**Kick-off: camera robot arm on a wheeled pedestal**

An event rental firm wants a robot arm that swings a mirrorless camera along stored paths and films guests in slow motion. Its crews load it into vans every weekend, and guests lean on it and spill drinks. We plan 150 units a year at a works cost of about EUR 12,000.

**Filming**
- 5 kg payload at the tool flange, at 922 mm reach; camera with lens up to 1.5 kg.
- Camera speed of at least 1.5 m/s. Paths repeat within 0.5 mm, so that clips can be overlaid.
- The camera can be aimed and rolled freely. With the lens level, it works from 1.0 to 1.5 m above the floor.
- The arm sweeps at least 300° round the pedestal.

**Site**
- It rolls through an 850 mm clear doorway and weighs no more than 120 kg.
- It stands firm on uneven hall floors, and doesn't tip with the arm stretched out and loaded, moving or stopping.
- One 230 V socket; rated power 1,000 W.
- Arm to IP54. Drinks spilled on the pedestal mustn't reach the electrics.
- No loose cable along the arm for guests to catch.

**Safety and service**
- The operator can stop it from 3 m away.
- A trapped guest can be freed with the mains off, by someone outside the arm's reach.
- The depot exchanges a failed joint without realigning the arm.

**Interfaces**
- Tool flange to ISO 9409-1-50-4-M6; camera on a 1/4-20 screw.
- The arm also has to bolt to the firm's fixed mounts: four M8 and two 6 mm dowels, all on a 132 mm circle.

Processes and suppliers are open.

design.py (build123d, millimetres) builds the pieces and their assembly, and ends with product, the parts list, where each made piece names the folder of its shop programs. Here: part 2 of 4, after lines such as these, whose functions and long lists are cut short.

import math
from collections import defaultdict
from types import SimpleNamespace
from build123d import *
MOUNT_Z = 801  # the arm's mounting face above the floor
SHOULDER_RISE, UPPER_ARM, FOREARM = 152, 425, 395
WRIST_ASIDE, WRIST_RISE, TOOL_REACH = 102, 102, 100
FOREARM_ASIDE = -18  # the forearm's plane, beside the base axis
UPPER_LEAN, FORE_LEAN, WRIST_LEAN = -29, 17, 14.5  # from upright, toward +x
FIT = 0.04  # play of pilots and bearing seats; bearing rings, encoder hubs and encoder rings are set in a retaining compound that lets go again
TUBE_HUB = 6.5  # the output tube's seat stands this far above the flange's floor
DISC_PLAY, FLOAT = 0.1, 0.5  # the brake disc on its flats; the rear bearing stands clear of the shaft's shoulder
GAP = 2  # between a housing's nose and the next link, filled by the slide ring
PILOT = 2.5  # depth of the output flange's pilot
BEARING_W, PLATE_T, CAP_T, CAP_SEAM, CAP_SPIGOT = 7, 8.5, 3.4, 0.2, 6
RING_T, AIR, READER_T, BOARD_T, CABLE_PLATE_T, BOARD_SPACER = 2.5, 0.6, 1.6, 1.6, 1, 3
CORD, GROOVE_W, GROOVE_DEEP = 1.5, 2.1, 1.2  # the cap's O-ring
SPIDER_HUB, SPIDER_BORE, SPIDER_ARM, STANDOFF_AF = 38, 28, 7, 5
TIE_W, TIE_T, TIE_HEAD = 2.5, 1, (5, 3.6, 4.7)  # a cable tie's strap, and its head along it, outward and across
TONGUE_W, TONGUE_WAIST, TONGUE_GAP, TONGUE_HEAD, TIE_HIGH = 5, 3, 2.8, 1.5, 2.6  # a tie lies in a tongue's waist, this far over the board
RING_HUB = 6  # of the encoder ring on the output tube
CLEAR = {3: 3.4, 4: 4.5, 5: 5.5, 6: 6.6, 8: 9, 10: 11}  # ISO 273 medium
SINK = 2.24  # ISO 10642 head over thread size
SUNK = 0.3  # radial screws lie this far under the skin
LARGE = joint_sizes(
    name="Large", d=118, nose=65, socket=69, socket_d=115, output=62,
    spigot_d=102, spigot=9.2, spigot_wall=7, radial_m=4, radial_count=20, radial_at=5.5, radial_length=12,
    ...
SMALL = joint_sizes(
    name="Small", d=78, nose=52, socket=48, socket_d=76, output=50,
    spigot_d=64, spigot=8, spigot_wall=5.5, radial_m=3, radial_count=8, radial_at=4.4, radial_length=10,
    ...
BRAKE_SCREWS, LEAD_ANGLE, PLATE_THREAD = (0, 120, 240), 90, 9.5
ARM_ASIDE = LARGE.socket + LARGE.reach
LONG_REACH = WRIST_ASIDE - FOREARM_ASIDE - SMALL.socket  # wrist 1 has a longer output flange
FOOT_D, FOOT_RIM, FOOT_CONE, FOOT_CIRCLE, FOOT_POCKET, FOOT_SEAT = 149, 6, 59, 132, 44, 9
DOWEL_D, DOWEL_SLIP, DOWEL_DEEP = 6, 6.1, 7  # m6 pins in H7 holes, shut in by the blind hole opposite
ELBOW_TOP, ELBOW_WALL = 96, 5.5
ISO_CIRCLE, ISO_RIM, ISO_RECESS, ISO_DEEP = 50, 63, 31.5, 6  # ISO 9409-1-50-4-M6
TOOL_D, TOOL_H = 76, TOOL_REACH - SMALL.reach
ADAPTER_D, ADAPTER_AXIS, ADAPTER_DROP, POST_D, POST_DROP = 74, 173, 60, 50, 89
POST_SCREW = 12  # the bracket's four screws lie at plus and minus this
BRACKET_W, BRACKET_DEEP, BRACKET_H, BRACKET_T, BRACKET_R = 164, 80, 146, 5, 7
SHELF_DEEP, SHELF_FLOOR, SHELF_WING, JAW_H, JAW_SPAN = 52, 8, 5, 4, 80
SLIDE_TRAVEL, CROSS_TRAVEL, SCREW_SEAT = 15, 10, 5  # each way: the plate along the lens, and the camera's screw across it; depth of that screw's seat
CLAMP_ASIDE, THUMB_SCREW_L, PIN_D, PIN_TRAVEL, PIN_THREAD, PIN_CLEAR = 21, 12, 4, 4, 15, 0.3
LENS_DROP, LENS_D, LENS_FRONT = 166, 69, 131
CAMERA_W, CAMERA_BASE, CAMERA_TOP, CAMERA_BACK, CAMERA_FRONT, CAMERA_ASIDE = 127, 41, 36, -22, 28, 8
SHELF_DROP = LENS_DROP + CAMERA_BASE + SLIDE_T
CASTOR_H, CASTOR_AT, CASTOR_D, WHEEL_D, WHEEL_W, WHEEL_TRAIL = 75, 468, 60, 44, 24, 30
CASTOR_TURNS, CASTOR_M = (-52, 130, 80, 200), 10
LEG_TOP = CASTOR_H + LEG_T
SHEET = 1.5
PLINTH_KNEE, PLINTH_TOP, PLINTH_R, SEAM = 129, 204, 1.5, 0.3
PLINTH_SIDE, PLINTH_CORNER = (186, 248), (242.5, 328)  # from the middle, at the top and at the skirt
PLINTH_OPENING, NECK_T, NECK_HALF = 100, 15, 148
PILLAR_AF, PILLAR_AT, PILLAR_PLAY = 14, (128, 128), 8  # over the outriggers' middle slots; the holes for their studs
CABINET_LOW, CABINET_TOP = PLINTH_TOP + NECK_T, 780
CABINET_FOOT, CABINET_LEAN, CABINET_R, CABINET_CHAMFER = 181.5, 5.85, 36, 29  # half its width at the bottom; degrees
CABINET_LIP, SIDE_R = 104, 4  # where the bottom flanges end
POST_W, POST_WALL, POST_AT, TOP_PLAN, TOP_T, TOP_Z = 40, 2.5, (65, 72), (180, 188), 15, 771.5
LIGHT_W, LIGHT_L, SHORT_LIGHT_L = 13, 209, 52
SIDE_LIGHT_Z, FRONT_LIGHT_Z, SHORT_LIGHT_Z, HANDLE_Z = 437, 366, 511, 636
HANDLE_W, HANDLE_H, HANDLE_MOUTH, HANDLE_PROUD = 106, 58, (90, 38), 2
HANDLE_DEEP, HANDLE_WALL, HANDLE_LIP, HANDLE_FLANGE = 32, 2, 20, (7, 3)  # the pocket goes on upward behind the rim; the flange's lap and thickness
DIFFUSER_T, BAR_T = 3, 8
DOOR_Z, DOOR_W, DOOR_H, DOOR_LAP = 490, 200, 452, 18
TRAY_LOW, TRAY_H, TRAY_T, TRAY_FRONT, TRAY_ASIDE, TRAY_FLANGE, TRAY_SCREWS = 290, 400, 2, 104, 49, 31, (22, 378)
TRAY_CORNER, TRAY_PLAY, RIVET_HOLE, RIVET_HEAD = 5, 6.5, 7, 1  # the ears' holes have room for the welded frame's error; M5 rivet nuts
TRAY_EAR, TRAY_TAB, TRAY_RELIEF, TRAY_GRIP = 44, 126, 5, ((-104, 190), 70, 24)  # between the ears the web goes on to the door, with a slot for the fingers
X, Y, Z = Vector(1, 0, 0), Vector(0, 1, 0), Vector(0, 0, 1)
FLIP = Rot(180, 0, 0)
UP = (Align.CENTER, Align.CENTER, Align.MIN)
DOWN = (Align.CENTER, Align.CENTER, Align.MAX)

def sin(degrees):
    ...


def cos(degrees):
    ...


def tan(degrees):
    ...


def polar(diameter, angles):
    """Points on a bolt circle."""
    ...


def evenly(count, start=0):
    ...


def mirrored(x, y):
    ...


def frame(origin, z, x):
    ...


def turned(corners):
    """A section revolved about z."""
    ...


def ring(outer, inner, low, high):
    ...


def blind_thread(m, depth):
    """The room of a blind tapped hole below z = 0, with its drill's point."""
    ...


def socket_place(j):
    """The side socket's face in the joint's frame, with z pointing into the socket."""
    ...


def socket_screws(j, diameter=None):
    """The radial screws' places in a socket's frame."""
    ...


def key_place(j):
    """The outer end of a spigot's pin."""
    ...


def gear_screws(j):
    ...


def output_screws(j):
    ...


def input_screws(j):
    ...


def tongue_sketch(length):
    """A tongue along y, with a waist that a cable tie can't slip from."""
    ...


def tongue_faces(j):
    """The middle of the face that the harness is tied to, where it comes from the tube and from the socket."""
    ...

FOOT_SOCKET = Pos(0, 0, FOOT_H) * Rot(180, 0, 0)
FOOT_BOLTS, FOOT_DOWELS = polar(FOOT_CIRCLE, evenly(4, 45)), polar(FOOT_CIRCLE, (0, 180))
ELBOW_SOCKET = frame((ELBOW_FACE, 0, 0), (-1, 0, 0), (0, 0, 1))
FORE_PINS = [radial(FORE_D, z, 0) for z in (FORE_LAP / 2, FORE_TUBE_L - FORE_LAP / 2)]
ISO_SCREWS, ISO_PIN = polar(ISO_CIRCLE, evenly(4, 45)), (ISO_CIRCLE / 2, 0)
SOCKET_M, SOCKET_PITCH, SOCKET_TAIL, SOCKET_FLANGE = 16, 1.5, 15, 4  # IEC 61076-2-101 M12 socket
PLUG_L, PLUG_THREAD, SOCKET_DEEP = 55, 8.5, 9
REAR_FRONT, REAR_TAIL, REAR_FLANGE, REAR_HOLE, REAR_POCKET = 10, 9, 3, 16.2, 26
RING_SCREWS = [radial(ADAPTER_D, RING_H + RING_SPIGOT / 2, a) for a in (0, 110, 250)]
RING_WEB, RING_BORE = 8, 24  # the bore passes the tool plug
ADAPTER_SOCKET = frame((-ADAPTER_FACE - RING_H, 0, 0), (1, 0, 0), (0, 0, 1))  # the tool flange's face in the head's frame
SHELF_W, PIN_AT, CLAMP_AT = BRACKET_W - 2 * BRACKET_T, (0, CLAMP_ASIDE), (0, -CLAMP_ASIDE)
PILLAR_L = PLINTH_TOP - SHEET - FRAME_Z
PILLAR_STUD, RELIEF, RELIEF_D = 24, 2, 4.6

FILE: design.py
def make_pillar():
    """Its stud goes up through plinth and neck into the cabinet; a screw from under the outrigger holds its other end."""
    with BuildPart() as part:
        with BuildSketch():
            RegularPolygon(PILLAR_AF / 2, 6, major_radius=False)
        extrude(amount=PILLAR_L)
        add(turned([(0, -PILLAR_STUD), (6, -PILLAR_STUD, 0.8), (6, -RELIEF), (RELIEF_D, -RELIEF), (RELIEF_D, 0), (0, 0)]))
        with Locations((0, 0, PILLAR_L)):
            add(blind_thread(6, 14), mode=Mode.SUBTRACT)
    return part.part


def plinth_flap(k):
    """Flap k of eight: the slope's angle, the distances of its upper and lower edge from the middle, the setbacks
    of the two bends there, the slope's half widths at top and bottom, and the lengths of slope and skirt."""
    (top, skirt), (top_2, skirt_2) = (PLINTH_SIDE, PLINTH_CORNER)[::-1 if k % 2 else 1]
    drop = PLINTH_TOP - PLINTH_KNEE
    slope = math.degrees(math.atan2(drop, skirt - top))
    first, second = [(PLINTH_R + SHEET) * tan(a / 2) for a in (slope, 90 - slope)]
    length = drop / sin(slope)
    narrow, wide = [other / cos(45) - own - SHEET * tan(22.5) - SEAM for own, other in ((top, top_2), (skirt, skirt_2))]
    return SimpleNamespace(slope=slope, top=top, skirt=skirt, first=first, second=second, narrow=narrow - 0.2, wide=wide - 0.5,
                           run=length - first - second, hang=PLINTH_KNEE - second - LEG_TOP - 0.5)


def bend_zone(radius, start, angle):
    """The section of a bend about the origin, from that direction clockwise."""
    with BuildSketch() as zone:
        with BuildLine():
            inner, outer = [CenterArc((0, 0), r, start, -angle) for r in (radius, radius + SHEET)]
            Line(inner @ 0, outer @ 0)
            Line(inner @ 1, outer @ 1)
        make_face()
    return zone.sketch


def plinth_top_sketch():
    points = [(Rot(0, 0, 45 * k) * Pos(f.top - f.first, side * f.narrow)).position for k in range(8) for f in [plinth_flap(k)] for side in (-1, 1)]
    with BuildSketch() as top:
        Polygon(*[(p.X, p.Y) for p in points], align=None)
        RectangleRounded(2 * PLINTH_OPENING, 2 * PLINTH_OPENING, 8, mode=Mode.SUBTRACT)
        with Locations(*mirrored(*PILLAR_AT)):
            Circle(PILLAR_PLAY / 2, mode=Mode.SUBTRACT)
    return top.sketch


def plinth_wing(k):
    """A slope and its skirt, bent down from the top."""
    f, bend = plinth_flap(k), PLINTH_R + SHEET
    down, out = Vector(cos(f.slope), 0, -sin(f.slope)), Vector(sin(f.slope), 0, cos(f.slope))
    with BuildPart() as wing:
        with BuildSketch(Plane.XZ):
            with Locations((f.top - f.first, -bend)):
                add(bend_zone(PLINTH_R, 90, f.slope))
        extrude(amount=f.narrow, both=True)
        with BuildSketch(Plane(Vector(f.top, 0, 0) + down * f.first, x_dir=down, z_dir=out)):
            Polygon((0, -f.narrow), (f.run, -f.wide), (f.run, f.wide), (0, f.narrow), align=None)
        extrude(amount=-SHEET)
        knee = PLINTH_KNEE - f.second - PLINTH_TOP
        with BuildSketch(Plane.XZ):
            with Locations((f.skirt - bend, knee)):
                add(bend_zone(PLINTH_R, 90 - f.slope, 90 - f.slope))
        extrude(amount=f.wide, both=True)
        with Locations((f.skirt - SHEET / 2, 0, knee)):
            Box(SHEET, 2 * f.wide, f.hang, align=DOWN)
    return wing.part


def make_plinth():
    """One blank with eight wings; its top face is z = 0."""
    # The seams between the wings are welded shut, and drawn as they leave the brake
    with BuildPart() as part:
        extrude(plinth_top_sketch(), amount=-SHEET)
        for k in (0, 1):
            with PolarLocations(0, 4, 45 * k):
                add(plinth_wing(k))
    return part.part


def make_neck():
    with BuildPart() as part:
        with BuildSketch():
            RectangleRounded(2 * NECK_HALF, 2 * NECK_HALF, 16)
            RectangleRounded(2 * PLINTH_OPENING, 2 * PLINTH_OPENING, 8, mode=Mode.SUBTRACT)
            with Locations(*mirrored(*PILLAR_AT)):
                Circle(PILLAR_PLAY / 2, mode=Mode.SUBTRACT)
        extrude(amount=NECK_T)
    return part.part


# The cabinet's wrap is drawn where it stands, about the base axis.
def half_width(z):
    return CABINET_FOOT - (z - CABINET_LOW) * tan(CABINET_LEAN)


def wall(turn, z=CABINET_LOW):
    """The middle of a cabinet wall at that height: x to the right, y up the slope, z outward. Turn 0 is the front."""
    return Rot(0, 0, turn) * frame((half_width(z), 0, z), (cos(CABINET_LEAN), 0, sin(CABINET_LEAN)), (0, 1, 0))


def cabinet_outline(inset=0, stretch=1):
    """The cabinet seen from the side, from its bottom: a trapezoid with round corners."""
    high = (CABINET_TOP - CABINET_LOW) * stretch
    slope = (CABINET_FOOT - half_width(CABINET_TOP)) / high
    low, top = [CABINET_FOOT - y * slope - inset * math.hypot(1, slope) for y in (inset, high - inset)]
    with BuildSketch() as outline:
        Polygon((-low, inset), (low, inset), (top, high - inset), (-top, high - inset), align=None)
        fillet(outline.vertices(), CABINET_R - inset)
    return outline.sketch


DOOR_SCREWS = [(side * (DOOR_W - DOOR_LAP) / 2, k * (DOOR_H / 2 - 30)) for side in (1, -1) for k in (-1, 0, 1)]
CLINCH = {4: (5.4, 7.9, 2), 6: (8.7, 11, 4)}  # self-clinching nuts: hole, body and its height
WRAP_EARTH = (0, DOOR_H / 2 + 15)  # the cabinet's earth stud, above the door


def make_cabinet_wrap():
    """Front, top and back in one strip, with flanges under it."""
    with BuildPart() as part:
        with BuildSketch(Plane.XZ):
            with Locations((0, CABINET_LOW)):
                add(cabinet_outline())
                add(cabinet_outline(SHEET), mode=Mode.SUBTRACT)
                Rectangle(2 * CABINET_LIP, 4 * SHEET, mode=Mode.SUBTRACT)
        extrude(amount=CABINET_FOOT, both=True)
        for turn in (90, 270):
            split(bisect_by=Plane(rim_place(turn)), keep=Keep.BOTTOM)
        with Locations((0, 0, CABINET_TOP)):
            Hole(FOOT_D / 2 + 1, SHEET)
        with Locations(*[(x, y, CABINET_LOW + SHEET) for x, y in mirrored(*PILLAR_AT)]):
            Hole(CLINCH[6][0] / 2, SHEET)
        for z, length in ((FRONT_LIGHT_Z, LIGHT_L), (SHORT_LIGHT_Z, SHORT_LIGHT_L)):
            with BuildSketch(wall(0, z)):
                RectangleRounded(LIGHT_W, length, 1.5)
            extrude(amount=-SHEET, mode=Mode.SUBTRACT)
        with BuildSketch(wall(180, DOOR_Z)):
            RectangleRounded(DOOR_W - 2 * DOOR_LAP, DOOR_H - 2 * DOOR_LAP, 8)
            with Locations(*DOOR_SCREWS):
                Circle(CLINCH[4][0] / 2)
            with Locations(WRAP_EARTH):
                Circle(CLEAR[4] / 2)
        extrude(amount=-SHEET, mode=Mode.SUBTRACT)
    return part.part


SIDE_STRETCH = 1 / cos(CABINET_LEAN)
SIDE_SHIFT = CABINET_CHAMFER * tan(CABINET_LEAN)


def rim_place(turn):
    """Where a side's rim meets the wrap, at the cabinet's bottom."""
    return wall(turn) * Pos(0, SIDE_SHIFT, -CABINET_CHAMFER)


def on_side(z):
    """How far up the side's own frame that height lies on its face."""
    return (z - CABINET_LOW) * SIDE_STRETCH - SIDE_SHIFT


def side_form(inset):
    """A side's outer form, or its inner one a sheet further in, from the rim at z = 0."""
    high, slant = CABINET_CHAMFER - inset, inset / cos(45)
    with BuildPart() as form:
        for z in (0, high):
            with BuildSketch(Plane.XY.offset(z)):
                add(cabinet_outline(slant + z, SIDE_STRETCH))
        loft(ruled=True)
        fillet(form.edges().group_by(Axis.Z)[-1], SIDE_R + SHEET - inset)
    return form.part


HANDLE_CUT = [size + 0.8 for size in (HANDLE_W, HANDLE_H)]


def make_cabinet_side():
    """A shallow pan with a chamfer all round, welded to the wrap."""
    with BuildPart() as part:
        add(side_form(0))
        add(side_form(SHEET), mode=Mode.SUBTRACT)
        with BuildSketch(Plane.XY.offset(CABINET_CHAMFER)):
            with Locations((0, on_side(SIDE_LIGHT_Z))):
                RectangleRounded(LIGHT_W, LIGHT_L, 1.5)
            with Locations((0, on_side(HANDLE_Z))):
                RectangleRounded(*HANDLE_CUT, 3)
        extrude(amount=-SHEET, mode=Mode.SUBTRACT)
    return part.part


def make_handle():
    """A recessed pull with a lip to hook the fingers behind. It goes in from inside, so that a pull draws its flange against the panel, whose face is z = 0."""
    (wide, high), (lap, thick) = HANDLE_MOUTH, HANDLE_FLANGE
    with BuildPart() as part:
        with BuildSketch(Plane.XY.offset(-SHEET)):
            RectangleRounded(HANDLE_W, HANDLE_H, 3)
        extrude(amount=SHEET + HANDLE_PROUD)
        chamfer(part.edges().group_by(Axis.Z)[-1], 0.8)
        with BuildSketch(Plane.XY.offset(-SHEET)), Locations((0, lap / 2)):
            RectangleRounded(HANDLE_W + 2 * lap, HANDLE_H + 3 * lap, 6)
        extrude(amount=-thick)
        with BuildSketch(Plane.XY.offset(-SHEET)), Locations((0, HANDLE_LIP / 2)):
            RectangleRounded(wide + 2 * HANDLE_WALL, high + HANDLE_LIP + 2 * HANDLE_WALL, 4)
        extrude(amount=SHEET - HANDLE_DEEP)
        with BuildSketch(Plane.XY.offset(-SHEET - thick)), Locations((0, HANDLE_LIP / 2)):
            RectangleRounded(wide, high + HANDLE_LIP, 2)
        extrude(amount=SHEET + thick + HANDLE_WALL - HANDLE_DEEP, mode=Mode.SUBTRACT)
        with BuildSketch(Plane.XY.offset(HANDLE_PROUD)):
            RectangleRounded(wide, high, 2)
        extrude(amount=-HANDLE_PROUD - SHEET - thick, mode=Mode.SUBTRACT)
    return part.part


def diffuser(length):
    with BuildPart() as part:
        with BuildSketch():
            RectangleRounded(LIGHT_W - 0.6, length - 0.6, 1.5)
        extrude(amount=DIFFUSER_T)
    return part.part


def make_long_diffuser():
    return diffuser(LIGHT_L)


def make_short_diffuser():
    return diffuser(SHORT_LIGHT_L)


# on the service door
STOP_AT, RELEASE_AT, FAN_AT, INLET_AT, PORT_AT, REMOTE_AT, EARTH_AT = (0, 165), (22, -135), (0, 70), (-50, -170), (50, -170), (0, -170), (0, -115)
STOP_HOLE, PORT_HOLE, REMOTE_HOLE, INLET_CUT = 22.5, 22.5, SOCKET_M + 0.5, (27.5, 47.5)
FAN_W, FAN_T, FAN_PITCH, FAN_FLANGE, FAN_BORE = 80, 25, 71.5, 4, 76.4
FAN_SCREWS = mirrored(FAN_PITCH / 2, FAN_PITCH / 2)


def make_service_door():
    with BuildPart() as part:
        with BuildSketch():
            RectangleRounded(DOOR_W, DOOR_H, 10)
            with Locations(*DOOR_SCREWS, *[(FAN_AT[0] + x, FAN_AT[1] + y) for x, y in FAN_SCREWS], EARTH_AT):
                Circle(CLEAR[4] / 2, mode=Mode.SUBTRACT)
            for at, d in ((STOP_AT, STOP_HOLE), (RELEASE_AT, REMOTE_HOLE), (PORT_AT, PORT_HOLE), (REMOTE_AT, REMOTE_HOLE)):
                with Locations(at):
                    Circle(d / 2, mode=Mode.SUBTRACT)
            with Locations(INLET_AT):
                Rectangle(*INLET_CUT, mode=Mode.SUBTRACT)
            for y in range(-32, 33, 8):  # the fan's outlet
                with Locations((FAN_AT[0], FAN_AT[1] + y)):
                    SlotOverall(round(2 * math.sqrt(38 ** 2 - y ** 2)), 5, mode=Mode.SUBTRACT)
            with Locations((0, -50)), GridLocations(62, 10, 2, 8):  # air inlet
                SlotOverall(54, 5, mode=Mode.SUBTRACT)
        extrude(amount=SHEET)
    return part.part


# Hoods over the fan, the air inlet and the row of sockets; their cheeks end at these heights on the door
HOOD_W, HOOD_L, HOOD_DEEP, HOOD_R, HOODS_AT = 150, 98, 20, 2, (26, -90, -195)


def make_door_hood():
    """A strip bent to a roof and two cheeks, which end at y = 0; its rear edge is welded to the door all along, against drinks that run down."""
    with BuildPart() as part:
        with BuildSketch():
            RectangleRounded(HOOD_W, 2 * HOOD_L, HOOD_R + SHEET)
            RectangleRounded(HOOD_W - 2 * SHEET, 2 * (HOOD_L - SHEET), HOOD_R, mode=Mode.SUBTRACT)
            Rectangle(2 * HOOD_W, 2 * HOOD_L, align=(Align.CENTER, Align.MAX), mode=Mode.SUBTRACT)
        extrude(amount=HOOD_DEEP)
    return part.part


# The units on the trays: size (across, up, deep), screw pattern, thread, screws' length
UNITS = {"Controller": ((180, 245, 45), (60, 100), 4, 6), "Lighting supply": ((97, 99, 30), (38, 37), 3, 4), "Light dimmer": ((60, 40, 22), (20, 0), 4, 6),
         "Drive supply": ((127, 295, 41), (30, 120), 4, 6), "Contactor": ((45, 58, 57), (0, 20), 4, 6), "Fuse block": ((32, 80, 30), (0, 25), 4, 6),
         "Braking regulator": ((70, 50, 25), (25, 0), 4, 6), "Mains block": ((32, 36, 30), (0, 10), 4, 6)}
# Plugs, each wide, thick and long: RJ45, two poles of 20 A at 7.62 pitch, and three touch-proof poles of 250 V 16 A, earth first
RJ45, POWER_PLUG, MAINS_PLUG = (11.7, 8, 22), (15.2, 15, 24), (28, 13, 38)


def pole_plug(poles):
    """A coded terminal plug of 3.5 pitch, for signals and 24 V."""
    return 3.5 * poles + 0.6, 11.1, 16


# Each lead that leaves a tray has a plug of its own, in reach from the door: the unit's face, the place along it, and the plug
PLUGS = {"Controller": {"link": ("door", 100, pole_plug(10)), "stop": ("door", 60, pole_plug(4)), "fan": ("door", 40, pole_plug(2)), "CAN": ("door", 20, pole_plug(3)),
                        "corded stop": ("door", -65, pole_plug(4)), "network": ("door", -95, RJ45)},
         "Light dimmer": {"front": ("door", 12.5, pole_plug(3)), "left": ("door", 0, pole_plug(3)), "right": ("door", -12.5, pole_plug(3))},
         "Fuse block": {"arm": ("upper", 6.5, POWER_PLUG), "signals": ("upper", -8, pole_plug(LARGE.signal_poles)), "feed": ("lid", 28, POWER_PLUG),
                        "regulator": ("lid", 10, POWER_PLUG), "CAN": ("lid", -8, pole_plug(3)), "release": ("lid", -24, pole_plug(7))},
         "Mains block": {"inlet": ("lower", 0, MAINS_PLUG), "drive": ("upper", 7.5, MAINS_PLUG), "lighting": ("upper", -7.5, MAINS_PLUG)}}
# Each tray's hand (1 where its own x points forward), and its units with their middles (x, height on the tray); both turn their units to the middle
BLOCKS_X = -98
ON_TRAY = {"Controller tray": (-1, (("Controller", (12, 134.5)), ("Lighting supply", (52, 338)), ("Light dimmer", (-50, 340)))),
           "Supply tray": (1, (("Drive supply", (38, 159.5)), ("Contactor", (-55, 292)), ("Contactor", (-55, 360)), ("Fuse block", (BLOCKS_X, 265)),
                               ("Braking regulator", (66, 363)), ("Mains block", (BLOCKS_X, 111))))}
TAB_TOP, TRAY_TONGUE = TRAY_H - TRAY_EAR - TRAY_RELIEF, 8  # the arm's harness is tied to a tongue between two slots in the supply tray's tab
TRAY_REAR, TRAY_EARTH = POST_AT[0] + POST_W / 2 + RIVET_HEAD, (-118, 332)
FLANGE_HOLE = POST_AT[1] - TRAY_ASIDE  # from the web's back


def unit_screws(name):
    return list(dict.fromkeys(mirrored(*UNITS[name][1])))


def tray_holes(name):
    """The holes in a tray's web, each (x, y, diameter)."""
    hand, units = ON_TRAY[name]
    holes = [(hand * at[0] + x, at[1] + y, CLEAR[UNITS[unit][2]]) for unit, at in units for x, y in unit_screws(unit)]
    return [*holes, (hand * TRAY_EARTH[0], TRAY_EARTH[1], CLEAR[4])]


def tray_screws(name):
    """Places on the ears' outer faces, with z toward the door."""
    hand = ON_TRAY[name][0]
    return [frame((-hand * (TRAY_REAR + TRAY_T), y, -FLANGE_HOLE), (-hand, 0, 0), Y) for y in TRAY_SCREWS]


def tray_sketch(name, ear_end):
    """A tray's web and tab, with the ears running straight back to that distance."""
    hand, (grip, long, wide), tab = ON_TRAY[name][0], TRAY_GRIP, TRAY_EAR + TRAY_RELIEF
    strips = ((TRAY_REAR - 2 * TRAY_T, 0, TRAY_H), (ear_end, 0, TRAY_EAR), (ear_end, TRAY_H - TRAY_EAR, TRAY_EAR), (TRAY_TAB, tab, TRAY_H - 2 * tab))
    with BuildSketch() as flat:
        for rear, low, high in strips:
            with Locations((hand * (TRAY_FRONT - rear) / 2, low + high / 2)):
                Rectangle(TRAY_FRONT + rear, high)
        fillet([v for v in flat.vertices() if not -TRAY_REAR < hand * v.X < 0], TRAY_CORNER)
        if name == "Supply tray":
            with Locations((BLOCKS_X, TAB_TOP - TRAY_TONGUE)):
                Rectangle(3 * TONGUE_W, TRAY_TONGUE, align=(Align.CENTER, Align.MIN), mode=Mode.SUBTRACT)
                add(tongue_sketch(TRAY_TONGUE))
        with Locations((hand * grip[0], grip[1])):
            SlotOverall(long, wide, rotation=90, mode=Mode.SUBTRACT)
        for x, y, d in tray_holes(name):
            with Locations((x, y)):
                Circle(d / 2, mode=Mode.SUBTRACT)
    return flat.sketch


def tray(name):
    """A web on z = 0, with two ears bent back at its rear edge."""
    hand, bend = ON_TRAY[name][0], TRAY_REAR - TRAY_T
    with BuildPart() as part:
        extrude(tray_sketch(name, bend), amount=TRAY_T)
        with BuildSketch(*[Plane.XZ.offset(-y) for y in (0, TRAY_H - TRAY_EAR)]):
            with BuildLine():
                FilletPolyline((-hand * (bend - 1), TRAY_T / 2), (-hand * (TRAY_REAR + TRAY_T / 2), TRAY_T / 2),
                               (-hand * (TRAY_REAR + TRAY_T / 2), -TRAY_FLANGE), radius=1.5 * TRAY_T)
            trace(line_width=TRAY_T)
        extrude(amount=TRAY_EAR, dir=Y)
        fillet(part.edges().filter_by(Axis.X).group_by(Axis.Z)[0], TRAY_CORNER)
        with Locations(*tray_screws(name)):
            Hole(TRAY_PLAY / 2, TRAY_T)
    return part.part


def make_controller_tray():
    return tray("Controller tray")


def make_supply_tray():
    return tray("Supply tray")


# ================================================================ bought parts
def hex_socket(m, top, deep):
    with BuildPart() as room:
        with BuildSketch(Plane.XY.offset(top)):
            RegularPolygon(m / 2, 6, major_radius=False)
        extrude(amount=-deep)
    return room.part


CAP_HEADS = {3: (5.5, 2.5), 4: (7, 3), 5: (8.5, 4), 6: (10, 5), 8: (13, 6), 10: (16, 8)}  # ISO 4762: head and key
KEYS = {3: 2, 4: 2.5, 5: 3, 6: 4}  # ISO 7380 and ISO 10642


def make_screw(standard, m, length):
    shank = [(m, -length, 0.1 * m), (0, -length)]
    with BuildPart() as screw:
        if standard == "ISO4762":
            head, key = CAP_HEADS[m]
            add(turned([(0, m), (head, m, 0.08 * m), (head, 0), (m, 0), *shank]))
            add(hex_socket(key, m, 0.55 * m), mode=Mode.SUBTRACT)
        elif standard == "ISO7380":
            add(turned([(0, 0.55 * m), (m, 0.55 * m), (1.6 * m, 0.32 * m), (1.9 * m, 0.08 * m), (1.9 * m, 0), (m, 0), *shank]))
            add(hex_socket(KEYS[m], 0.55 * m, 0.35 * m), mode=Mode.SUBTRACT)
        else:
            add(turned([(0, 0), (SINK * m, 0), (m, (1 - SINK) * m / 2), *shank]))
            add(hex_socket(KEYS[m], 0, 0.4 * m), mode=Mode.SUBTRACT)
    return screw.part


def make_hexagon(across, high, bore):
    with BuildPart() as nut:
        with BuildSketch():
            RegularPolygon(across / 2, 6, major_radius=False, rotation=30)
            Circle(bore / 2, mode=Mode.SUBTRACT)
        extrude(amount=high)
    return nut.part


LOW_STUDS = (6, 10)  # the upper studs locate cable plate, spacers and board


def make_standoff(length, studs=None):
    """With a stud at each end, or else tapped through."""
    with BuildPart() as post:
        with BuildSketch():
            RegularPolygon(STANDOFF_AF / 2, 6, major_radius=False, rotation=30)
        extrude(amount=length)
        if studs:
            add(turned([(0, -studs[0]), (3, -studs[0], 0.3), (3, length + studs[1], 0.3), (0, length + studs[1])]))
        else:
            Hole(3 / 2)
    return post.part


def make_dowel(d, length):
    return turned([(0, 0), (d, 0, 0.1 * d), (d, length, 0.1 * d), (0, length)])


def make_o_ring(j):
    with BuildPart() as seal:
        Torus((j.room_d - CORD) / 2, CORD / 2)
    return seal.part


def make_grommet(hole, bore, t, lip):
    return turned([(bore, -1.8), (lip, -1.8, 0.9), (lip, 0), (hole, 0), (hole, t), (lip, t), (lip, t + 1.8, 0.9), (bore, t + 1.8)])


def make_cable_tie(bundle, t):
    """Drawn tight round a bundle on z and the waist of a tongue of that thickness, toward -y."""
    r, back = bundle / 2, bundle / 2 + t
    with BuildSketch() as held:
        Circle(r)
        Polygon((-TONGUE_WAIST / 2, -back), (TONGUE_WAIST / 2, -back), (r, -r / 2), (r, 0), (-r, 0), (-r, -r / 2), align=None)
    with BuildPart() as tie:
        with BuildSketch():
            offset(held.sketch, TIE_T)
            add(held.sketch, mode=Mode.SUBTRACT)
        extrude(amount=TIE_W / 2, both=True)
        with Locations((0, -back)):
            Box(*TIE_HEAD, align=(Align.CENTER, Align.MAX, Align.CENTER))
        with Locations((0, -back - TIE_T)):  # the pawl's slot
            Box(TIE_HEAD[0], TIE_HEAD[1] - 2 * TIE_T, TIE_W + 0.3, align=(Align.CENTER, Align.MAX, Align.CENTER), mode=Mode.SUBTRACT)
    return tie.part


def make_cable_bush(j):
    """Lines the output tube's mouth, where the harness bends and twists."""
    bore, outside, length, flange, t = j.bush
    return turned([(bore, t, 0.3), (flange, t), (flange, 0), (outside, 0), (outside, t - length, 0.5), (bore, t - length)])


def make_reducer_housing(j):
    """Circular spline and the output bearing's outer ring; the flange seats on z = 0.
    The slim pattern, with flanges of 110 and 70: those of 115 and 74 would leave the housings no wall."""
    top = j.gear_out - PILOT - 0.5
    with BuildPart() as case:
        add(turned([(j.gear_shaft + 0.9, -j.gear_depth), (j.gear_body, -j.gear_depth, 0.8), (j.gear_body, 0), (j.gear_d, 0, 0.3), (j.gear_d, j.gear_flange, 0.3),
                    (j.gear_body, j.gear_flange), (j.gear_body, top, 0.8), (j.output_d + 0.4, top), (j.output_d + 0.4, 2), (j.gear_shaft + 0.9, 2)]))
        with Locations(*gear_screws(j)):
            Hole(CLEAR[j.gear_m] / 2)
    return case.part


def make_reducer_output(j):
    """Flexspline and the crossed roller bearing's inner ring."""
    with BuildPart() as disc:
        add(turned([(j.gear_shaft + 0.9, 2.2), (j.output_d, 2.2, 0.5), (j.output_d, j.gear_out, 0.5), (j.gear_shaft + 0.9, j.gear_out)]))
        with Locations(*[(x, y, j.gear_out) for x, y in output_screws(j)]):
            Hole(j.gear_m / 2, 1.5 * j.gear_m + 0.5)
    return disc.part


def make_wave_generator(j):
    low, top = j.input - j.seat, j.gear_out + 1
    with BuildPart() as shaft:
        add(turned([(j.gear_bore, low), (j.input_d, low, 0.3), (j.input_d, -j.gear_depth - 0.4), (j.gear_shaft, -j.gear_depth - 0.4),
                    (j.gear_shaft, top, 0.5), (j.gear_bore, top)]))
        with Locations(*[(x, y, low) for x, y in input_screws(j)]):
            Cylinder(3 / 2, 5, align=UP, mode=Mode.SUBTRACT)
    return shaft.part


def make_stator(j):
    """The lamination stack, down from z = 0."""
    with BuildPart() as stack:
        add(ring(j.stator_d, j.stator_bore, -j.stack, 0))
        with PolarLocations(j.stator_bore / 2, 18):
            Box(2.4, 1.2, j.stack, align=DOWN, mode=Mode.SUBTRACT)
    return stack.part


def make_windings(j):
    """The coils' heads at one end of the stack."""
    outer, inner = j.stator_d - 2 * j.stator_rim, j.stator_bore + 2.6
    with BuildPart() as coils:
        add(turned([(inner, 0), (outer, 0), (outer, j.winding, 1.4), (inner, j.winding, 1.4)]))
        with Locations((0, 0, 1.2)), PolarLocations((outer + inner) / 4, 18):
            Box(outer - inner, 1, j.winding, align=UP, mode=Mode.SUBTRACT)
    return coils.part


def make_rotor(j):
    outer = j.stator_bore - 1.2
    with BuildPart() as rotor:
        add(ring(outer, j.rotor_bore, -j.stack - 4, 0))
        with PolarLocations(outer / 2, 20):  # between the magnets
            Box(4, 0.5, j.stack + 4, align=DOWN, mode=Mode.SUBTRACT)
    return rotor.part


def bearing_ring(bore, outside, width, outer):
    land = bore + 0.32 * (outside - bore)
    big, small = (outside, land + 0.4) if outer else (land, bore)
    return turned([(small, 0, 0.3), (big, 0, 0.3), (big, width, 0.3), (small, width, 0.3)])


def make_rear_ring(j, outer):
    return bearing_ring(j.journal, j.bearing_d, BEARING_W, outer)


def make_steady_ring(j, outer):
    return bearing_ring(j.tube_d, j.steady_d, j.steady_w, outer)


def make_brake(j):
    """Pressure plate, armature, springs and coil in one body, down from z = 0; the disc turns in the groove."""
    with BuildPart() as body:
        add(turned([(j.journal + 4, 0), (j.brake_d, 0, 0.3), (j.brake_d, -j.brake_t, 0.5), (j.journal + 4, -j.brake_t), (j.journal + 4, -4.1),
                    (j.disc_d + 1, -4.1), (j.disc_d + 1, -1.5), (j.journal + 4, -1.5)]))
        with Locations(*polar(j.brake_circle, BRAKE_SCREWS)):
            Hole(CLEAR[3] / 2)
    return body.part


def make_brake_disc(j):
    with BuildPart() as disc:
        add(turned([(0, -0.5), (j.journal + 3, -0.5), (j.journal + 3, -1.6), (j.disc_d, -1.6), (j.disc_d, -4), (j.journal + 3, -4), (j.journal + 3, -7), (0, -7)]))
        with BuildSketch():
            Circle((j.journal + DISC_PLAY) / 2)
            Rectangle(j.journal + 1, j.flats + DISC_PLAY, mode=Mode.INTERSECT)
        extrude(amount=-7, mode=Mode.SUBTRACT)
    return disc.part


def make_motor_encoder_ring(j):
    return ring(j.ring_d, j.ring_seat + FIT, 0, RING_T)


def make_output_encoder_ring(j):
    outer, hub = j.steady_d - 1.5, j.tube_d + 2.5
    return turned([(j.tube_bore, 0), (outer, 0), (outer, RING_T), (hub, RING_T), (hub, RING_HUB), (j.tube_d, RING_HUB), (j.tube_d, 0.5), (j.tube_bore, 0.5)])


READER_FEET = 2 * AIR + RING_T


def make_encoder_reader(j):
    """A ring-shaped board on three feet."""
    with BuildPart() as reader:
        add(ring(j.brake_d, j.tube_d + 2, -READER_FEET - READER_T, -READER_FEET))
        with Locations(*polar(j.brake_circle, BRAKE_SCREWS)):
            Cylinder(5.5 / 2, READER_FEET, align=DOWN)
            Hole(CLEAR[3] / 2)
    return reader.part


def make_castor_stem():
    return turned([(0, CASTOR_H - 6), (CASTOR_D - 10, CASTOR_H - 6), (CASTOR_D - 10, CASTOR_H, 1), (CASTOR_M, CASTOR_H), (CASTOR_M, LEG_TOP, 0.5), (0, LEG_TOP)])


THUMB_Z, THUMB_T, PAD_D, PAD_X = 40, 10, 32, -9  # the castor's thumb wheel and rubber foot


def make_castor_body():
    """Fork and thumb wheel, with the foot wound down."""
    top = CASTOR_H - 6.1
    with BuildPart() as body:
        with Locations((PAD_X / 2, 0)):
            add(turned([(0, 14), (CASTOR_D - 8, 14, 3), (CASTOR_D, 36), (CASTOR_D, top, 4), (0, top)]))
        with BuildSketch(Plane.XZ) as cheek:
            Polygon((5, 14), (WHEEL_TRAIL + 9, 13), (WHEEL_TRAIL + 10, 32), (24, top - 6), (5, top - 6), align=None)
            fillet(cheek.vertices().filter_by_position(Axis.X, WHEEL_TRAIL, 100), 7)
        extrude(amount=WHEEL_W / 2 + 7, both=True)
        with Locations(Pos(WHEEL_TRAIL, 0, WHEEL_D / 2) * Rot(90, 0, 0)):
            Cylinder(WHEEL_D / 2 + 1.5, WHEEL_W + 1, mode=Mode.SUBTRACT)
            Cylinder(4, WHEEL_W + 18)
        with Locations((PAD_X - 22, 0, THUMB_Z)):  # the thumb wheel's window
            Box(30, CASTOR_D + 2, THUMB_T + 4, align=UP, mode=Mode.SUBTRACT)
        with BuildSketch(Plane.XY.offset(THUMB_Z + 2)):
            with Locations((PAD_X, 0)):
                Circle(24)
                with PolarLocations(25, 14):
                    Circle(3, mode=Mode.SUBTRACT)
            split(bisect_by=Plane.YZ, keep=Keep.BOTTOM)
        extrude(amount=THUMB_T)
    return body.part


def make_castor_pad():
    return turned([(0, 0), (PAD_D - 4, 0, 1), (PAD_D, 14), (0, 14)])


def make_castor_wheel():
    return turned([(8.1, -WHEEL_W / 2), (WHEEL_D, -WHEEL_W / 2, 2), (WHEEL_D, WHEEL_W / 2, 2), (8.1, WHEEL_W / 2)])


def make_camera():
    """A mirrorless body with grip, finder and dials, about its lens axis (x)."""
    left = -CAMERA_W / 2 - CAMERA_ASIDE
    with BuildPart() as body:
        with BuildSketch(Plane.XY.offset(-CAMERA_BASE)) as plan:
            with Locations((CAMERA_BACK, left)):
                Rectangle(CAMERA_FRONT - CAMERA_BACK, CAMERA_W, align=Align.MIN)
            fillet(plan.vertices(), 6)
        extrude(amount=CAMERA_BASE + CAMERA_TOP)
        with BuildSketch(Plane.XY.offset(-CAMERA_BASE)):  # grip
            with Locations((CAMERA_FRONT - 5, left + 14.5)):
                SlotOverall(44, 27)
        extrude(amount=CAMERA_BASE + CAMERA_TOP - 8)
        for z, deep, wide in ((CAMERA_TOP, 56, 46), (CAMERA_TOP + 20, 40, 28)):  # finder
            with BuildSketch(Plane.XY.offset(z)):
                with Locations((5, 0)):
                    RectangleRounded(deep, wide, 4)
        loft()
        with Locations((0, -38, CAMERA_TOP), (-4, left + 12, CAMERA_TOP), (2, 40, CAMERA_TOP)):
            Cylinder(9, 7, align=UP)
        with Locations((CAMERA_FRONT + 7, left + 14.5, CAMERA_TOP - 8)):  # shutter button
            Cylinder(6, 4, align=UP)
        with BuildSketch(Plane.YZ.offset(CAMERA_FRONT)):  # lens mount
            Circle(31)
        extrude(amount=5)
        with Locations((0, 0, -CAMERA_BASE)):  # ISO 1222 tripod socket, 1/4-20 UNC
            Cylinder(6.35 / 2, 6, align=UP, mode=Mode.SUBTRACT)
    return body.part


LENS_L = LENS_FRONT - CAMERA_FRONT - 5


def make_lens():
    rings = [(LENS_D - 7, 0), (LENS_D - 7, 6), (LENS_D - 2, 10), (LENS_D - 2, 20), (LENS_D, 20), (LENS_D, 46), (LENS_D - 2, 46), (LENS_D - 2, 50),
             (LENS_D, 50), (LENS_D, 57), (LENS_D - 2, 57), (LENS_D - 2, 60), (LENS_D + 1, 60), (LENS_D + 1, 86), (LENS_D - 2, 86), (LENS_D - 2, 89), (LENS_D, 89)]
    return turned([(0, 0), *rings, (LENS_D, LENS_L, 1), (LENS_D - 7, LENS_L), (LENS_D - 7, LENS_L - 4), (LENS_D - 17, LENS_L - 6), (LENS_D - 17, LENS_L - 9), (0, LENS_L - 9)])


def make_lens_glass():
    r = (LENS_D - 17) / 2
    with BuildPart() as glass:
        with BuildSketch(Plane.XZ):
            with BuildLine():
                Polyline((0, 6), (0, 0), (r, 0), (r, 2))
                TangentArc((0, 6), (r, 2), tangent=(1, 0))
            make_face()
        revolve(axis=Axis.Z)
    return glass.part


def make_camera_screw():
    with BuildPart() as screw:
        add(turned([(0, 4), (12, 4, 0.5), (12, 0), (6.35, 0), (6.35, -9.5, 0.6), (0, -9.5)]))
        add(hex_socket(4, 4, 3), mode=Mode.SUBTRACT)
    return screw.part


def make_thumb_screw():
    with BuildPart() as screw:
        add(turned([(0, 5), (24, 5, 0.5), (24, 0, 0.5), (6, 0), (6, -THUMB_SCREW_L, 0.6), (0, -THUMB_SCREW_L)]))
        with PolarLocations(12.3, 24):
            Cylinder(0.8, 5, align=UP, mode=Mode.SUBTRACT)
    return screw.part


def make_plunger_body():
    with BuildPart() as body:
        add(turned([(0, 0), (8, 0), (8, -PIN_THREAD, 0.6), (0, -PIN_THREAD)]))
        with BuildSketch():
            RegularPolygon(10 / 2, 6, major_radius=False)
        extrude(amount=5)
        Hole(PIN_D / 2 + 0.03)
    return body.part


def make_plunger_pin():
    tip = -PIN_THREAD - PIN_TRAVEL
    return turned([(0, tip), (PIN_D, tip, 0.3), (PIN_D, 5.3), (11, 5.3), (11, 10), (18, 15), (18, 22.3, 3), (0, 22.3)])


def plug_place(name, plug):
    """Where a plug enters its unit, with z pointing out of the unit and x along the plug's poles."""
    (wide, high, deep), (face, along, _) = UNITS[name][0], PLUGS[name][plug]
    return {"door": frame((wide / 2, along, deep / 2), X, Y), "lid": frame((0, along, deep), Z, X),
            "upper": frame((along, high / 2, deep / 2), Y, Z), "lower": frame((along, -high / 2, deep / 2), -Y, Z)}[face]


def make_unit(name, terminals=True):
    """An enclosed unit that stands on z = 0, with threads under it, terminals at its upper end, and its plugs in their sockets."""
    (wide, high, deep), _, m, screw = UNITS[name]
    with BuildPart() as unit:
        Box(wide, high, deep, align=UP)
        chamfer(unit.edges().filter_by(Axis.Z), 2 if terminals else 1)
        if terminals:
            with Locations((0, high / 2, deep)):
                Box(wide - 12, 16, deep, mode=Mode.SUBTRACT)
            with Locations((0, high / 2 - 4, deep / 2)), GridLocations(9, 0, int(wide / 9) - 1, 1):
                Box(1.5, 8, 6, align=UP)
        for plug, (_, _, size) in PLUGS.get(name, {}).items():
            with Locations(plug_place(name, plug)):
                Box(*size, align=UP)
        with Locations(*unit_screws(name)):
            Cylinder(m / 2, screw - TRAY_T + 1, align=UP, mode=Mode.SUBTRACT)
    return unit.part

def make_light_bar(length):
    """LED strip in an aluminium channel, open toward z = 0."""
    with BuildPart() as bar:
        Box(LIGHT_W + 8, length + 6, BAR_T, align=DOWN)
        Box(LIGHT_W, length, DIFFUSER_T - SHEET, align=DOWN, mode=Mode.SUBTRACT)
        Box(LIGHT_W - 4, length - 4, BAR_T - 1.5, align=DOWN, mode=Mode.SUBTRACT)
        with Locations((0, 0, 1.5 - BAR_T)), GridLocations(0, 16.7, 1, int(length / 16.7)):
            Box(5, 5, 1.6, align=UP)
    return bar.part


def make_fan():
    with BuildPart() as fan:
        with BuildSketch(Plane.XY, Plane.XY.offset(FAN_FLANGE - FAN_T)):
            RectangleRounded(FAN_W, FAN_W, 4)
            Circle(FAN_BORE / 2, mode=Mode.SUBTRACT)
            with Locations(*FAN_SCREWS):
                Circle(4.3 / 2, mode=Mode.SUBTRACT)
        extrude(amount=-FAN_FLANGE)
        with BuildSketch():
            Circle(FAN_W / 2 - 0.2)
            Circle(FAN_BORE / 2, mode=Mode.SUBTRACT)
            Circle(17.5)
            with PolarLocations(27.3, 7):
                Rectangle(23, 4, rotation=15)
        extrude(amount=-FAN_T)
    return fan.part


def make_stop_button():
    """Mushroom head and contact blocks; the panel's face is z = 0."""
    return turned([(0, 30), (30, 29), (40, 24), (40, 17), (22, 15), (22, 8), (29, 8, 1), (29, 0), (22, 0), (22, -20), (21, -20), (21, -46), (0, -46)])


STATION_W, STATION_H, STATION_ENTRY, STATION_GLAND = 68, 53, 13.5, 22


def make_stop_station():
    """The corded stop's box, with its cable gland toward +x."""
    with BuildPart() as box:
        with BuildSketch():
            RectangleRounded(STATION_W, STATION_W, 6)
        extrude(amount=STATION_H)
        chamfer(box.edges().group_by(Axis.Z)[-1], 2)
        with BuildSketch(Plane.YZ.offset(STATION_W / 2)), Locations((0, STATION_ENTRY)):
            RegularPolygon(12, 6, major_radius=False)
        extrude(amount=STATION_GLAND)
    return box.part


RELEASE_BOX = 114, 80, 53


def make_release_unit():
    """A box for the hand, with its key switch, a guarded button for each brake, and its cable gland toward +x."""
    long, wide, high = RELEASE_BOX
    with BuildPart() as box:
        with BuildSketch(), Locations(((STATION_W - long) / 2, 0)):
            RectangleRounded(long, wide, 6)
        extrude(amount=high)
        chamfer(box.edges().group_by(Axis.Z)[-1], 2)
        with Locations((-40, 0, high)), GridLocations(25, 34, 3, 2):
            Cylinder(9, 3, align=UP)
            Cylinder(7, 3, align=UP, mode=Mode.SUBTRACT)
            Cylinder(6, 2, align=UP)
        with Locations((16, 0, high)):
            Cylinder(11, 6, align=UP)
            Box(2, 9, 6, align=UP, mode=Mode.SUBTRACT)
        with BuildSketch(Plane.YZ.offset(STATION_W / 2)), Locations((0, STATION_ENTRY)):
            RegularPolygon(12, 6, major_radius=False)
        extrude(amount=STATION_GLAND)
    return box.part


def make_station_button():
    return turned([(0, 39), (30, 38), (40, 32), (40, 22), (22, 20), (22, 11), (29.5, 11, 1), (29.5, 0), (0, 0)])


def make_network_port():
    with BuildPart() as port:
        add(turned([(0, 3), (29, 3, 1), (29, 0), (22, 0), (22, -14), (21, -14), (21, -30), (0, -30)]))
        with Locations((0, 0, 3)):  # RJ45 mouth
            Box(11.8, 8, 14, align=DOWN, mode=Mode.SUBTRACT)
    return port.part


def make_mains_inlet():
    wide, high = [size - 0.4 for size in INLET_CUT]
    with BuildPart() as inlet:
        Box(wide + 4, high + 4, 2.5, align=UP)
        Box(wide, high, 40, align=DOWN)
        with BuildSketch(Plane.YZ):  # snap catches
            for side in (1, -1):
                Polygon((side * high / 2, -SHEET - 0.05), (side * (high / 2 + 0.8), -SHEET - 0.05), (side * high / 2, -SHEET - 6), align=None)
        extrude(amount=5, both=True)
        with Locations((0, -11, 2.5)):  # IEC 60320 C14 mouth
            Box(24, 16.5, 17, align=DOWN, mode=Mode.SUBTRACT)
        with Locations((7, -13, -14.5), (-7, -13, -14.5), (0, -9, -14.5)):
            Box(2, 4, 15, align=UP)
        with Locations((0, 14, 2.5)):  # rocker
            Box(19, 12, 3, align=UP)
    return inlet.part


def make_m12_socket(poles, rear=False):
    """Its sealing flange bears on z = 0, from the front or from the rear."""
    if rear:
        front, shell = REAR_FRONT, [(0, -REAR_TAIL), (SOCKET_M, -REAR_TAIL, 0.8), (SOCKET_M, -REAR_FLANGE), (20, -REAR_FLANGE), (20, 0), (SOCKET_M, 0), (SOCKET_M, REAR_FRONT, 0.5)]
    else:
        front, shell = SOCKET_FLANGE, [(0, -SOCKET_TAIL), (SOCKET_M, -SOCKET_TAIL, 0.8), (SOCKET_M, 0), (20, 0), (20, SOCKET_FLANGE, 0.5)]
    with BuildPart() as socket:
        add(turned([*shell, (12, front), (12, front - SOCKET_DEEP), (8.4, front - SOCKET_DEEP), (8.4, front - 1), (0, front - 1)]))
        with Locations(*[(x, y, front - 1) for x, y in [(0, 0), *polar(5.5, evenly(poles - 1, 45))]]):
            Hole(0.5, 7)
    return socket.part


def make_m12_plug():
    """Its threaded ring's front end is z = 0."""
    return turned([(0, 8), (8.7, 8), (8.7, 0), (12, 0, 0.4), (12, PLUG_THREAD), (20, PLUG_THREAD, 0.5), (20, 14, 0.5), (17, 14), (17, 16), (19, 16), (19, 44),
                   (15, PLUG_L), (0, PLUG_L)])


def make_rivet_nut():
    # Drawn as sold; setting folds its neck behind the post's wall
    return turned([(5.6, RIVET_HEAD), (10, RIVET_HEAD), (10, 0), (RIVET_HOLE - 0.1, 0), (RIVET_HOLE - 0.1, -12, 0.4), (5, -12), (5, -6.5), (5.6, -6.5)])


def make_clinch_nut(m):
    hole, body, high = CLINCH[m]
    return turned([(m, -0.9), (hole, -0.9), (hole, 0), (body, 0), (body, high), (m, high)])


def make_weld_stud():
    return turned([(0, 0), (5.5, 0), (5.5, 1), (4, 1), (4, 12, 0.4), (0, 12)])


# ================================================================ where everything goes
def leaning(degrees):
    return Vector(sin(degrees), 0, cos(degrees))


SHOULDER = Z * (MOUNT_Z + SHOULDER_RISE)
ELBOW = SHOULDER + leaning(UPPER_LEAN) * UPPER_ARM
WRIST = ELBOW + leaning(FORE_LEAN) * FOREARM
TOOL_WAY = leaning(WRIST_LEAN + 90)
TOOL_ROOT = WRIST + Y * WRIST_ASIDE + leaning(WRIST_LEAN) * WRIST_RISE
HEAD = frame(TOOL_ROOT + TOOL_WAY * ADAPTER_AXIS, leaning(WRIST_LEAN), TOOL_WAY)


def axis(name, j, origin, out, side, carrier, driven, clock, reach=None):
    """A joint in the arm: the links that carry its housing and its output, and the way that the next socket's barrel lies."""
    return SimpleNamespace(name=name, j=j, at=frame(origin, out, side), out=out, side=side, carrier=carrier, driven=driven,
                           rotor=f"{name} rotor", output=frame(origin, out, clock), reach=reach or j.reach)


AXES = [axis("base", LARGE, SHOULDER, -Z, Y, "shoulder", "pedestal", X),
        axis("shoulder", LARGE, SHOULDER + Y * ARM_ASIDE, -Y, leaning(UPPER_LEAN), "upper arm", "shoulder", -Z),
        axis("elbow", LARGE, ELBOW + Y * ARM_ASIDE, -Y, -leaning(UPPER_LEAN), "upper arm", "forearm", leaning(FORE_LEAN)),
        axis("wrist 1", SMALL, WRIST + Y * FOREARM_ASIDE, Y, -leaning(FORE_LEAN), "forearm", "lower wrist", leaning(WRIST_LEAN), LONG_REACH),
        axis("wrist 2", SMALL, WRIST + Y * WRIST_ASIDE, leaning(WRIST_LEAN), -Y, "lower wrist", "upper wrist", TOOL_WAY),
        axis("wrist 3", SMALL, TOOL_ROOT, TOOL_WAY, -leaning(WRIST_LEAN), "upper wrist", "head", leaning(WRIST_LEAN))]
J1, J2, J3, J4, J5, J6 = AXES

places, bodies, joins, joints = defaultdict(list), {"pedestal": []}, [], []


def put(piece, place, body="pedestal"):
    """Sets a copy of a piece in its place and body, and gives its name."""
    places[piece].append(place)
    bodies.setdefault(body, []).append(f"{piece}-{len(places[piece])}")
    return bodies[body][-1]


def put_all(piece, many, body="pedestal"):
    return [put(piece, place, body) for place in many]


def spots(place, points, z=0, turn=Rot()):
    return [place * Pos(x, y, z) * turn for x, y in points]


def outward(place):
    return Plane(place).z_dir


def step(copies, way=None, travel=40):
    return {"put": [copies] if isinstance(copies, str) else copies, **({"from": way, "travel": travel} if way else {})}


def group(name, steps, way, travel):
    return [{"group": name, "steps": steps}, step("@" + name, way, travel)]


def drive_in(piece, many, body="pedestal"):
    """Screws, each driven along its own axis; those that point the same way in one step."""
    sets = defaultdict(list)
    for place in many:
        sets[tuple(round(v, 4) for v in outward(place))].append(put(piece, place, body))
    return [step(names, way, 32) for way, names in sets.items()]


def key_in(piece, place, holder, body):
    """A pin, pressed into its holder from the side."""
    joins.append([put(piece, place * FLIP, body), holder, "press"])
    return step(joins[-1][0], outward(place), 20)


def build_joint(a):
    """The steps that build one joint on the bench, from the housing to the board.
    A fixture on its pin and its keyway then holds it at zero, which the board stores; so a joint is exchanged whole, without mastering the arm."""
    j, at, out, size = a.j, a.at, a.out, a.j.name
    fixed = lambda piece, place: put(f"{size} {piece}", at * place, a.carrier)
    spinning = lambda piece, place: put(f"{size} {piece}", at * place, a.rotor)
    driven = lambda piece, z: put(f"{size} {piece}", a.output * Pos(0, 0, z), a.driven)
    level, posts = lambda z: Pos(0, 0, z), polar(j.post_circle, j.posts)
    case, a.stator = fixed("housing", Pos()), fixed("stator", level(j.stack_top))
    coils = [fixed("winding", level(j.stack_top)), fixed("winding", level(j.stack_top - j.stack) * FLIP)]
    a.gear, a.cam = fixed("reducer housing", level(j.seat)), spinning("wave generator", level(j.seat))
    a.disc, shaft, a.magnets = driven("reducer output", j.seat), spinning("rotor shaft", Pos()), spinning("rotor", level(j.rotor_top))
    plate, rear = fixed("end plate", level(j.plate)), level(j.plate - BEARING_W)
    outer, inner = fixed("bearing outer ring", rear), spinning("bearing inner ring", rear)
    flange = put(("Long" if a.reach > j.reach else size) + " output flange", a.output * level(a.reach), a.driven)
    tube, output_ring = driven("output tube", j.rings + 0.5), driven("output encoder ring", j.rings)
    bush = driven("cable bush", j.reach + TUBE_HUB)
    hub, steady = spinning("encoder hub", level(j.rings)), [spinning("steady outer ring", level(j.steady)), driven("steady inner ring", j.steady)]
    motor_ring, a.spider = spinning("motor encoder ring", level(j.rings)), fixed("cable plate", level(j.cable_plate - CABLE_PLATE_T))
    joins.extend([[a.stator, case, "glue"], [a.magnets, shaft, "glue"], [outer, plate, "glue"], [inner, shaft, "glue"], [tube, flange, "glue"], [bush, tube, "glue"],
                  [hub, shaft, "glue"], [steady[0], hub, "glue"], [steady[1], tube, "glue"], [output_ring, tube, "glue"], [motor_ring, hub, "glue"]])
    return [
        step(case), step([a.stator, *coils], -out, 110),
        *group(f"{a.name} gearing", [step([a.gear, a.disc, a.cam]), step(shaft, -out, 20),
                                     *drive_in("Cap screw M3x8", spots(at, input_screws(j), j.input - 4, FLIP), a.rotor),
                                     step(a.magnets, -out, 70)], out, 130),
        *drive_in(f"Cap screw M{j.gear_m}x{j.gear_screw}", spots(at, gear_screws(j), j.seat + j.gear_flange), a.carrier),
        *group(f"{a.name} end plate", [step(plate), step([outer, inner], out, 15)], -out, 65),
        *drive_in(f"Cap screw M{j.gear_m}x16", spots(at, polar(j.plate_circle, j.plate_screws), j.brake, FLIP), a.carrier),
        step([fixed("brake", level(j.brake)), spinning("brake disc", level(j.brake))], -out, 55),
        step(fixed("slide ring", level(j.nose)), out, 15),
        *group(f"{a.name} output", [step(flange), key_in("Key pin", a.output * level(a.reach) * key_place(j), flange, a.driven),
                                    step(tube, -out, 20), step(bush, out)], out, 135),
        *drive_in(f"Cap screw M{j.gear_m}x{j.output_screw}", spots(a.output, output_screws(j), j.reach), a.driven),
        step(hub, -out), step(steady, -out), step(motor_ring, -out), step(output_ring, -out), step(fixed("encoder reader", level(j.brake_end)), -out),
        *drive_in(f"Button screw M3x{j.brake_screw}", spots(at, polar(j.brake_circle, BRAKE_SCREWS), j.brake_end - READER_FEET - READER_T, FLIP), a.carrier),
        *drive_in(f"{size} low standoff", spots(at, posts, j.brake, FLIP), a.carrier),
        step(a.spider, -out, 30), step(put_all("Board spacer", spots(at, posts, j.board), a.carrier), -out, 30),
        step(fixed("drive board", level(j.board) * FLIP), -out, 30),
        *drive_in(f"{size} high standoff", spots(at, posts, j.board - BOARD_T, FLIP), a.carrier)]


def harness_size(a, way):
    """The elbow's tube already carries the wrists' thinner harness."""
    return SMALL if a is J3 and way == "tube" else a.j


def tie_place(a, way):
    """The middle of a harness in its tie, in the joint's frame."""
    x, y = tongue_faces(a.j)[way]
    return Vector(x, y + harness_size(a, way).harness / 2, a.j.board - BOARD_T - TIE_HIGH)


def tie_on(size, place, holder, body):
    joins.append([put(f"{size} cable tie", place, body), holder, "tie"])
    return {"put": [joins[-1][0]], "in_place": "tied"}


def close_joint(a):
    """Both harnesses are plugged in and tied, with the joint at zero; then the cap goes on."""
    j, place = a.j, a.at * Pos(0, 0, a.j.cap) * FLIP
    lid, seal = put(f"{j.name} cap", place, a.carrier), put(f"{j.name} O-ring", place * Pos(0, 0, -CAP_SPIGOT / 2), a.carrier)
    return [*[tie_on(harness_size(a, way).name, a.at * Pos(tie_place(a, way)), a.spider, a.carrier) for way in tongue_faces(j)],
            *group(f"{a.name} cap", [step(lid), step(seal, a.out, 10)], -a.out, 20),
            *drive_in("Countersunk screw M3x8", spots(place, polar(j.post_circle, j.posts), CAP_T), a.carrier)]


def screw_socket(j, socket, body, banded=True):
    """The ring of radial screws in a socket, and the band that is stretched over them."""
    kind = "Countersunk" if banded else "Bright countersunk"
    steps = drive_in(f"{kind} screw M{j.radial_m}x{j.radial_length}", [socket * at * Pos(0, 0, -SUNK) for at in socket_screws(j)], body)
    return steps + ([{"put": [put(f"{j.name} band", socket * Pos(0, 0, 0.3 - GAP), body)], "in_place": "opened"}] if banded else [])


def side_socket(a):
    return a.at * socket_place(a.j)


def build_arm():
    foot, elbow = Pos(0, 0, MOUNT_Z), frame(ELBOW + Y * FOREARM_ASIDE, leaning(FORE_LEAN), Y)
    collars = put_all("Upper arm collar", (side_socket(J2), side_socket(J3)), "upper arm")
    upper = put("Upper arm tube", side_socket(J2) * Pos(0, 0, LARGE.spigot - 2) * FLIP, "upper arm")
    bend, fore = put("Elbow bend", elbow, "forearm"), put("Forearm tube", elbow * Pos(0, 0, ELBOW_TOP), "forearm")
    fore_end = put("Forearm flange", side_socket(J4), "forearm")
    cross_pins = [elbow * Pos(0, 0, ELBOW_TOP) * at for at in FORE_PINS]
    joins.extend([[upper, collars[0], "glue"], [upper, collars[1], "glue"], [fore, bend, "glue"], [fore_end, fore, "glue"]])
    joint = lambda a, way: group(f"{a.name} joint", build_joint(a), way, 30)
    return [
        step(put("Foot", foot), Z), *drive_in("Cap screw M8x25", spots(foot, FOOT_BOLTS, FOOT_SEAT)),
        *joint(J1, Z), *screw_socket(LARGE, foot * FOOT_SOCKET, "pedestal"),
        *group("upper arm", [step(upper), step(collars[0], -J2.side), step(collars[1], J2.side),
                             *[key_in("Long key pin", side_socket(a) * key_place(LARGE), collar, "upper arm") for a, collar in zip((J2, J3), collars)],
                             *joint(J2, -J2.side), *screw_socket(LARGE, side_socket(J2), "upper arm"),
                             *joint(J3, J2.side), *screw_socket(LARGE, side_socket(J3), "upper arm")], Y, 30),
        *screw_socket(LARGE, side_socket(J1), "shoulder"),
        *group("forearm", [step(bend), step(fore, -J4.side), step(fore_end, -J4.side), key_in("Key pin", side_socket(J4) * key_place(SMALL), fore_end, "forearm"),
                           *[key_in("Key pin", at, end, "forearm") for at, end in zip(cross_pins, (bend, fore_end))]], -Y, 30),
        *screw_socket(LARGE, elbow * ELBOW_SOCKET, "forearm"),
        *joint(J4, -J4.side), *screw_socket(SMALL, side_socket(J4), "forearm"),
        *joint(J5, Y), *screw_socket(SMALL, side_socket(J5), "lower wrist"),
        *joint(J6, J5.out), *screw_socket(SMALL, side_socket(J6), "upper wrist"),
        *build_tool_flange(), *[s for a in AXES for s in close_joint(a)]]


TOOL_SOCKET = J6.output * Pos(0, 0, TOOL_REACH - REAR_FRONT)
TOOL_PLUG, PLUGGED = J6.output * Pos(0, 0, TOOL_REACH - PLUG_THREAD), Pos(0, 0, SOCKET_FLANGE - PLUG_THREAD)  # plugs in their sockets
SHELF = HEAD * Pos(0, 0, -SHELF_DROP)


def build_tool_flange():
    """Its socket is fitted on the bench, and the socket's lead goes down wrist 3's tube as the flange is pushed on; nothing turns the lead."""
    tool = J6.output * Pos(0, 0, SMALL.reach)
    flange, pin = put("Tool flange", tool, "head"), put("Dowel", HEAD * ADAPTER_SOCKET * Pos(*ISO_PIN, -DOWEL_DEEP), "head")
    joins.append([pin, flange, "press"])
    fitted = [step(flange), step(pin, TOOL_WAY), step(put("Tool socket", TOOL_SOCKET, "head"), -TOOL_WAY, 60),
              step(put("Socket nut", tool * Pos(0, 0, TOOL_H - ISO_DEEP), "head"), TOOL_WAY)]
    return [*group("tool flange", fitted, TOOL_WAY, 40), *screw_socket(SMALL, tool, "head", banded=False)]


def build_head():
    face, up = HEAD * ADAPTER_SOCKET, J5.out
    part = lambda piece, place: put(piece, place, "head")
    bracket, shelf = part("Camera bracket", HEAD * Pos(0, 0, -POST_DROP)), part("Camera shelf", SHELF)
    plunger, lens = SHELF * Pos(*PIN_AT, -PIN_CLEAR - PIN_THREAD) * FLIP, HEAD * frame((CAMERA_FRONT + 5, 0, -LENS_DROP), X, Y)
    camera = [put(piece, place, "camera") for piece, place in (("Camera", HEAD * Pos(0, 0, -LENS_DROP)), ("Lens", lens), ("Lens glass", lens * Pos(0, 0, LENS_L - 9)))]
    joins.append([shelf, bracket, "weld"])  # TIG fillets on the wings
    return [
        *drive_in("Tool plug", [TOOL_PLUG], "head"),
        step(part("Adapter ring", face), TOOL_WAY, 60), *drive_in("Cap screw M6x16", spots(face, ISO_SCREWS, RING_WEB), "head"),
        step(part("Angle adapter", HEAD), TOOL_WAY), *drive_in("Countersunk screw M4x10", [face * at * Pos(0, 0, -SUNK) for at in RING_SCREWS], "head"),
        *group("camera bracket", [step(bracket), step(shelf, -up), step(part("Lead grommet", HEAD * Pos(0, 0, -POST_DROP - BRACKET_T)), up, 12)], -up, 30),
        *drive_in("Cap screw M5x14", spots(HEAD, mirrored(POST_SCREW, POST_SCREW), -POST_DROP - BRACKET_T, FLIP), "head"),
        *group("camera", [step(camera), step(put("Slide plate", SHELF, "camera"), -up),
                          *drive_in("Camera screw", [SHELF * Pos(0, 0, SCREW_SEAT) * FLIP], "camera")], TOOL_WAY, 90),
        *group("safety pin", [step([part("Plunger body", plunger), put("Plunger pin", plunger, "safety pin")]),
                              step(part("Plunger nut", SHELF * Pos(*PIN_AT, -SHELF_FLOOR) * FLIP), up, 20)], -up, 20),
        *drive_in("Thumb screw", [SHELF * Pos(*CLAMP_AT, -THUMB_SCREW_L) * FLIP], "camera clamp")]
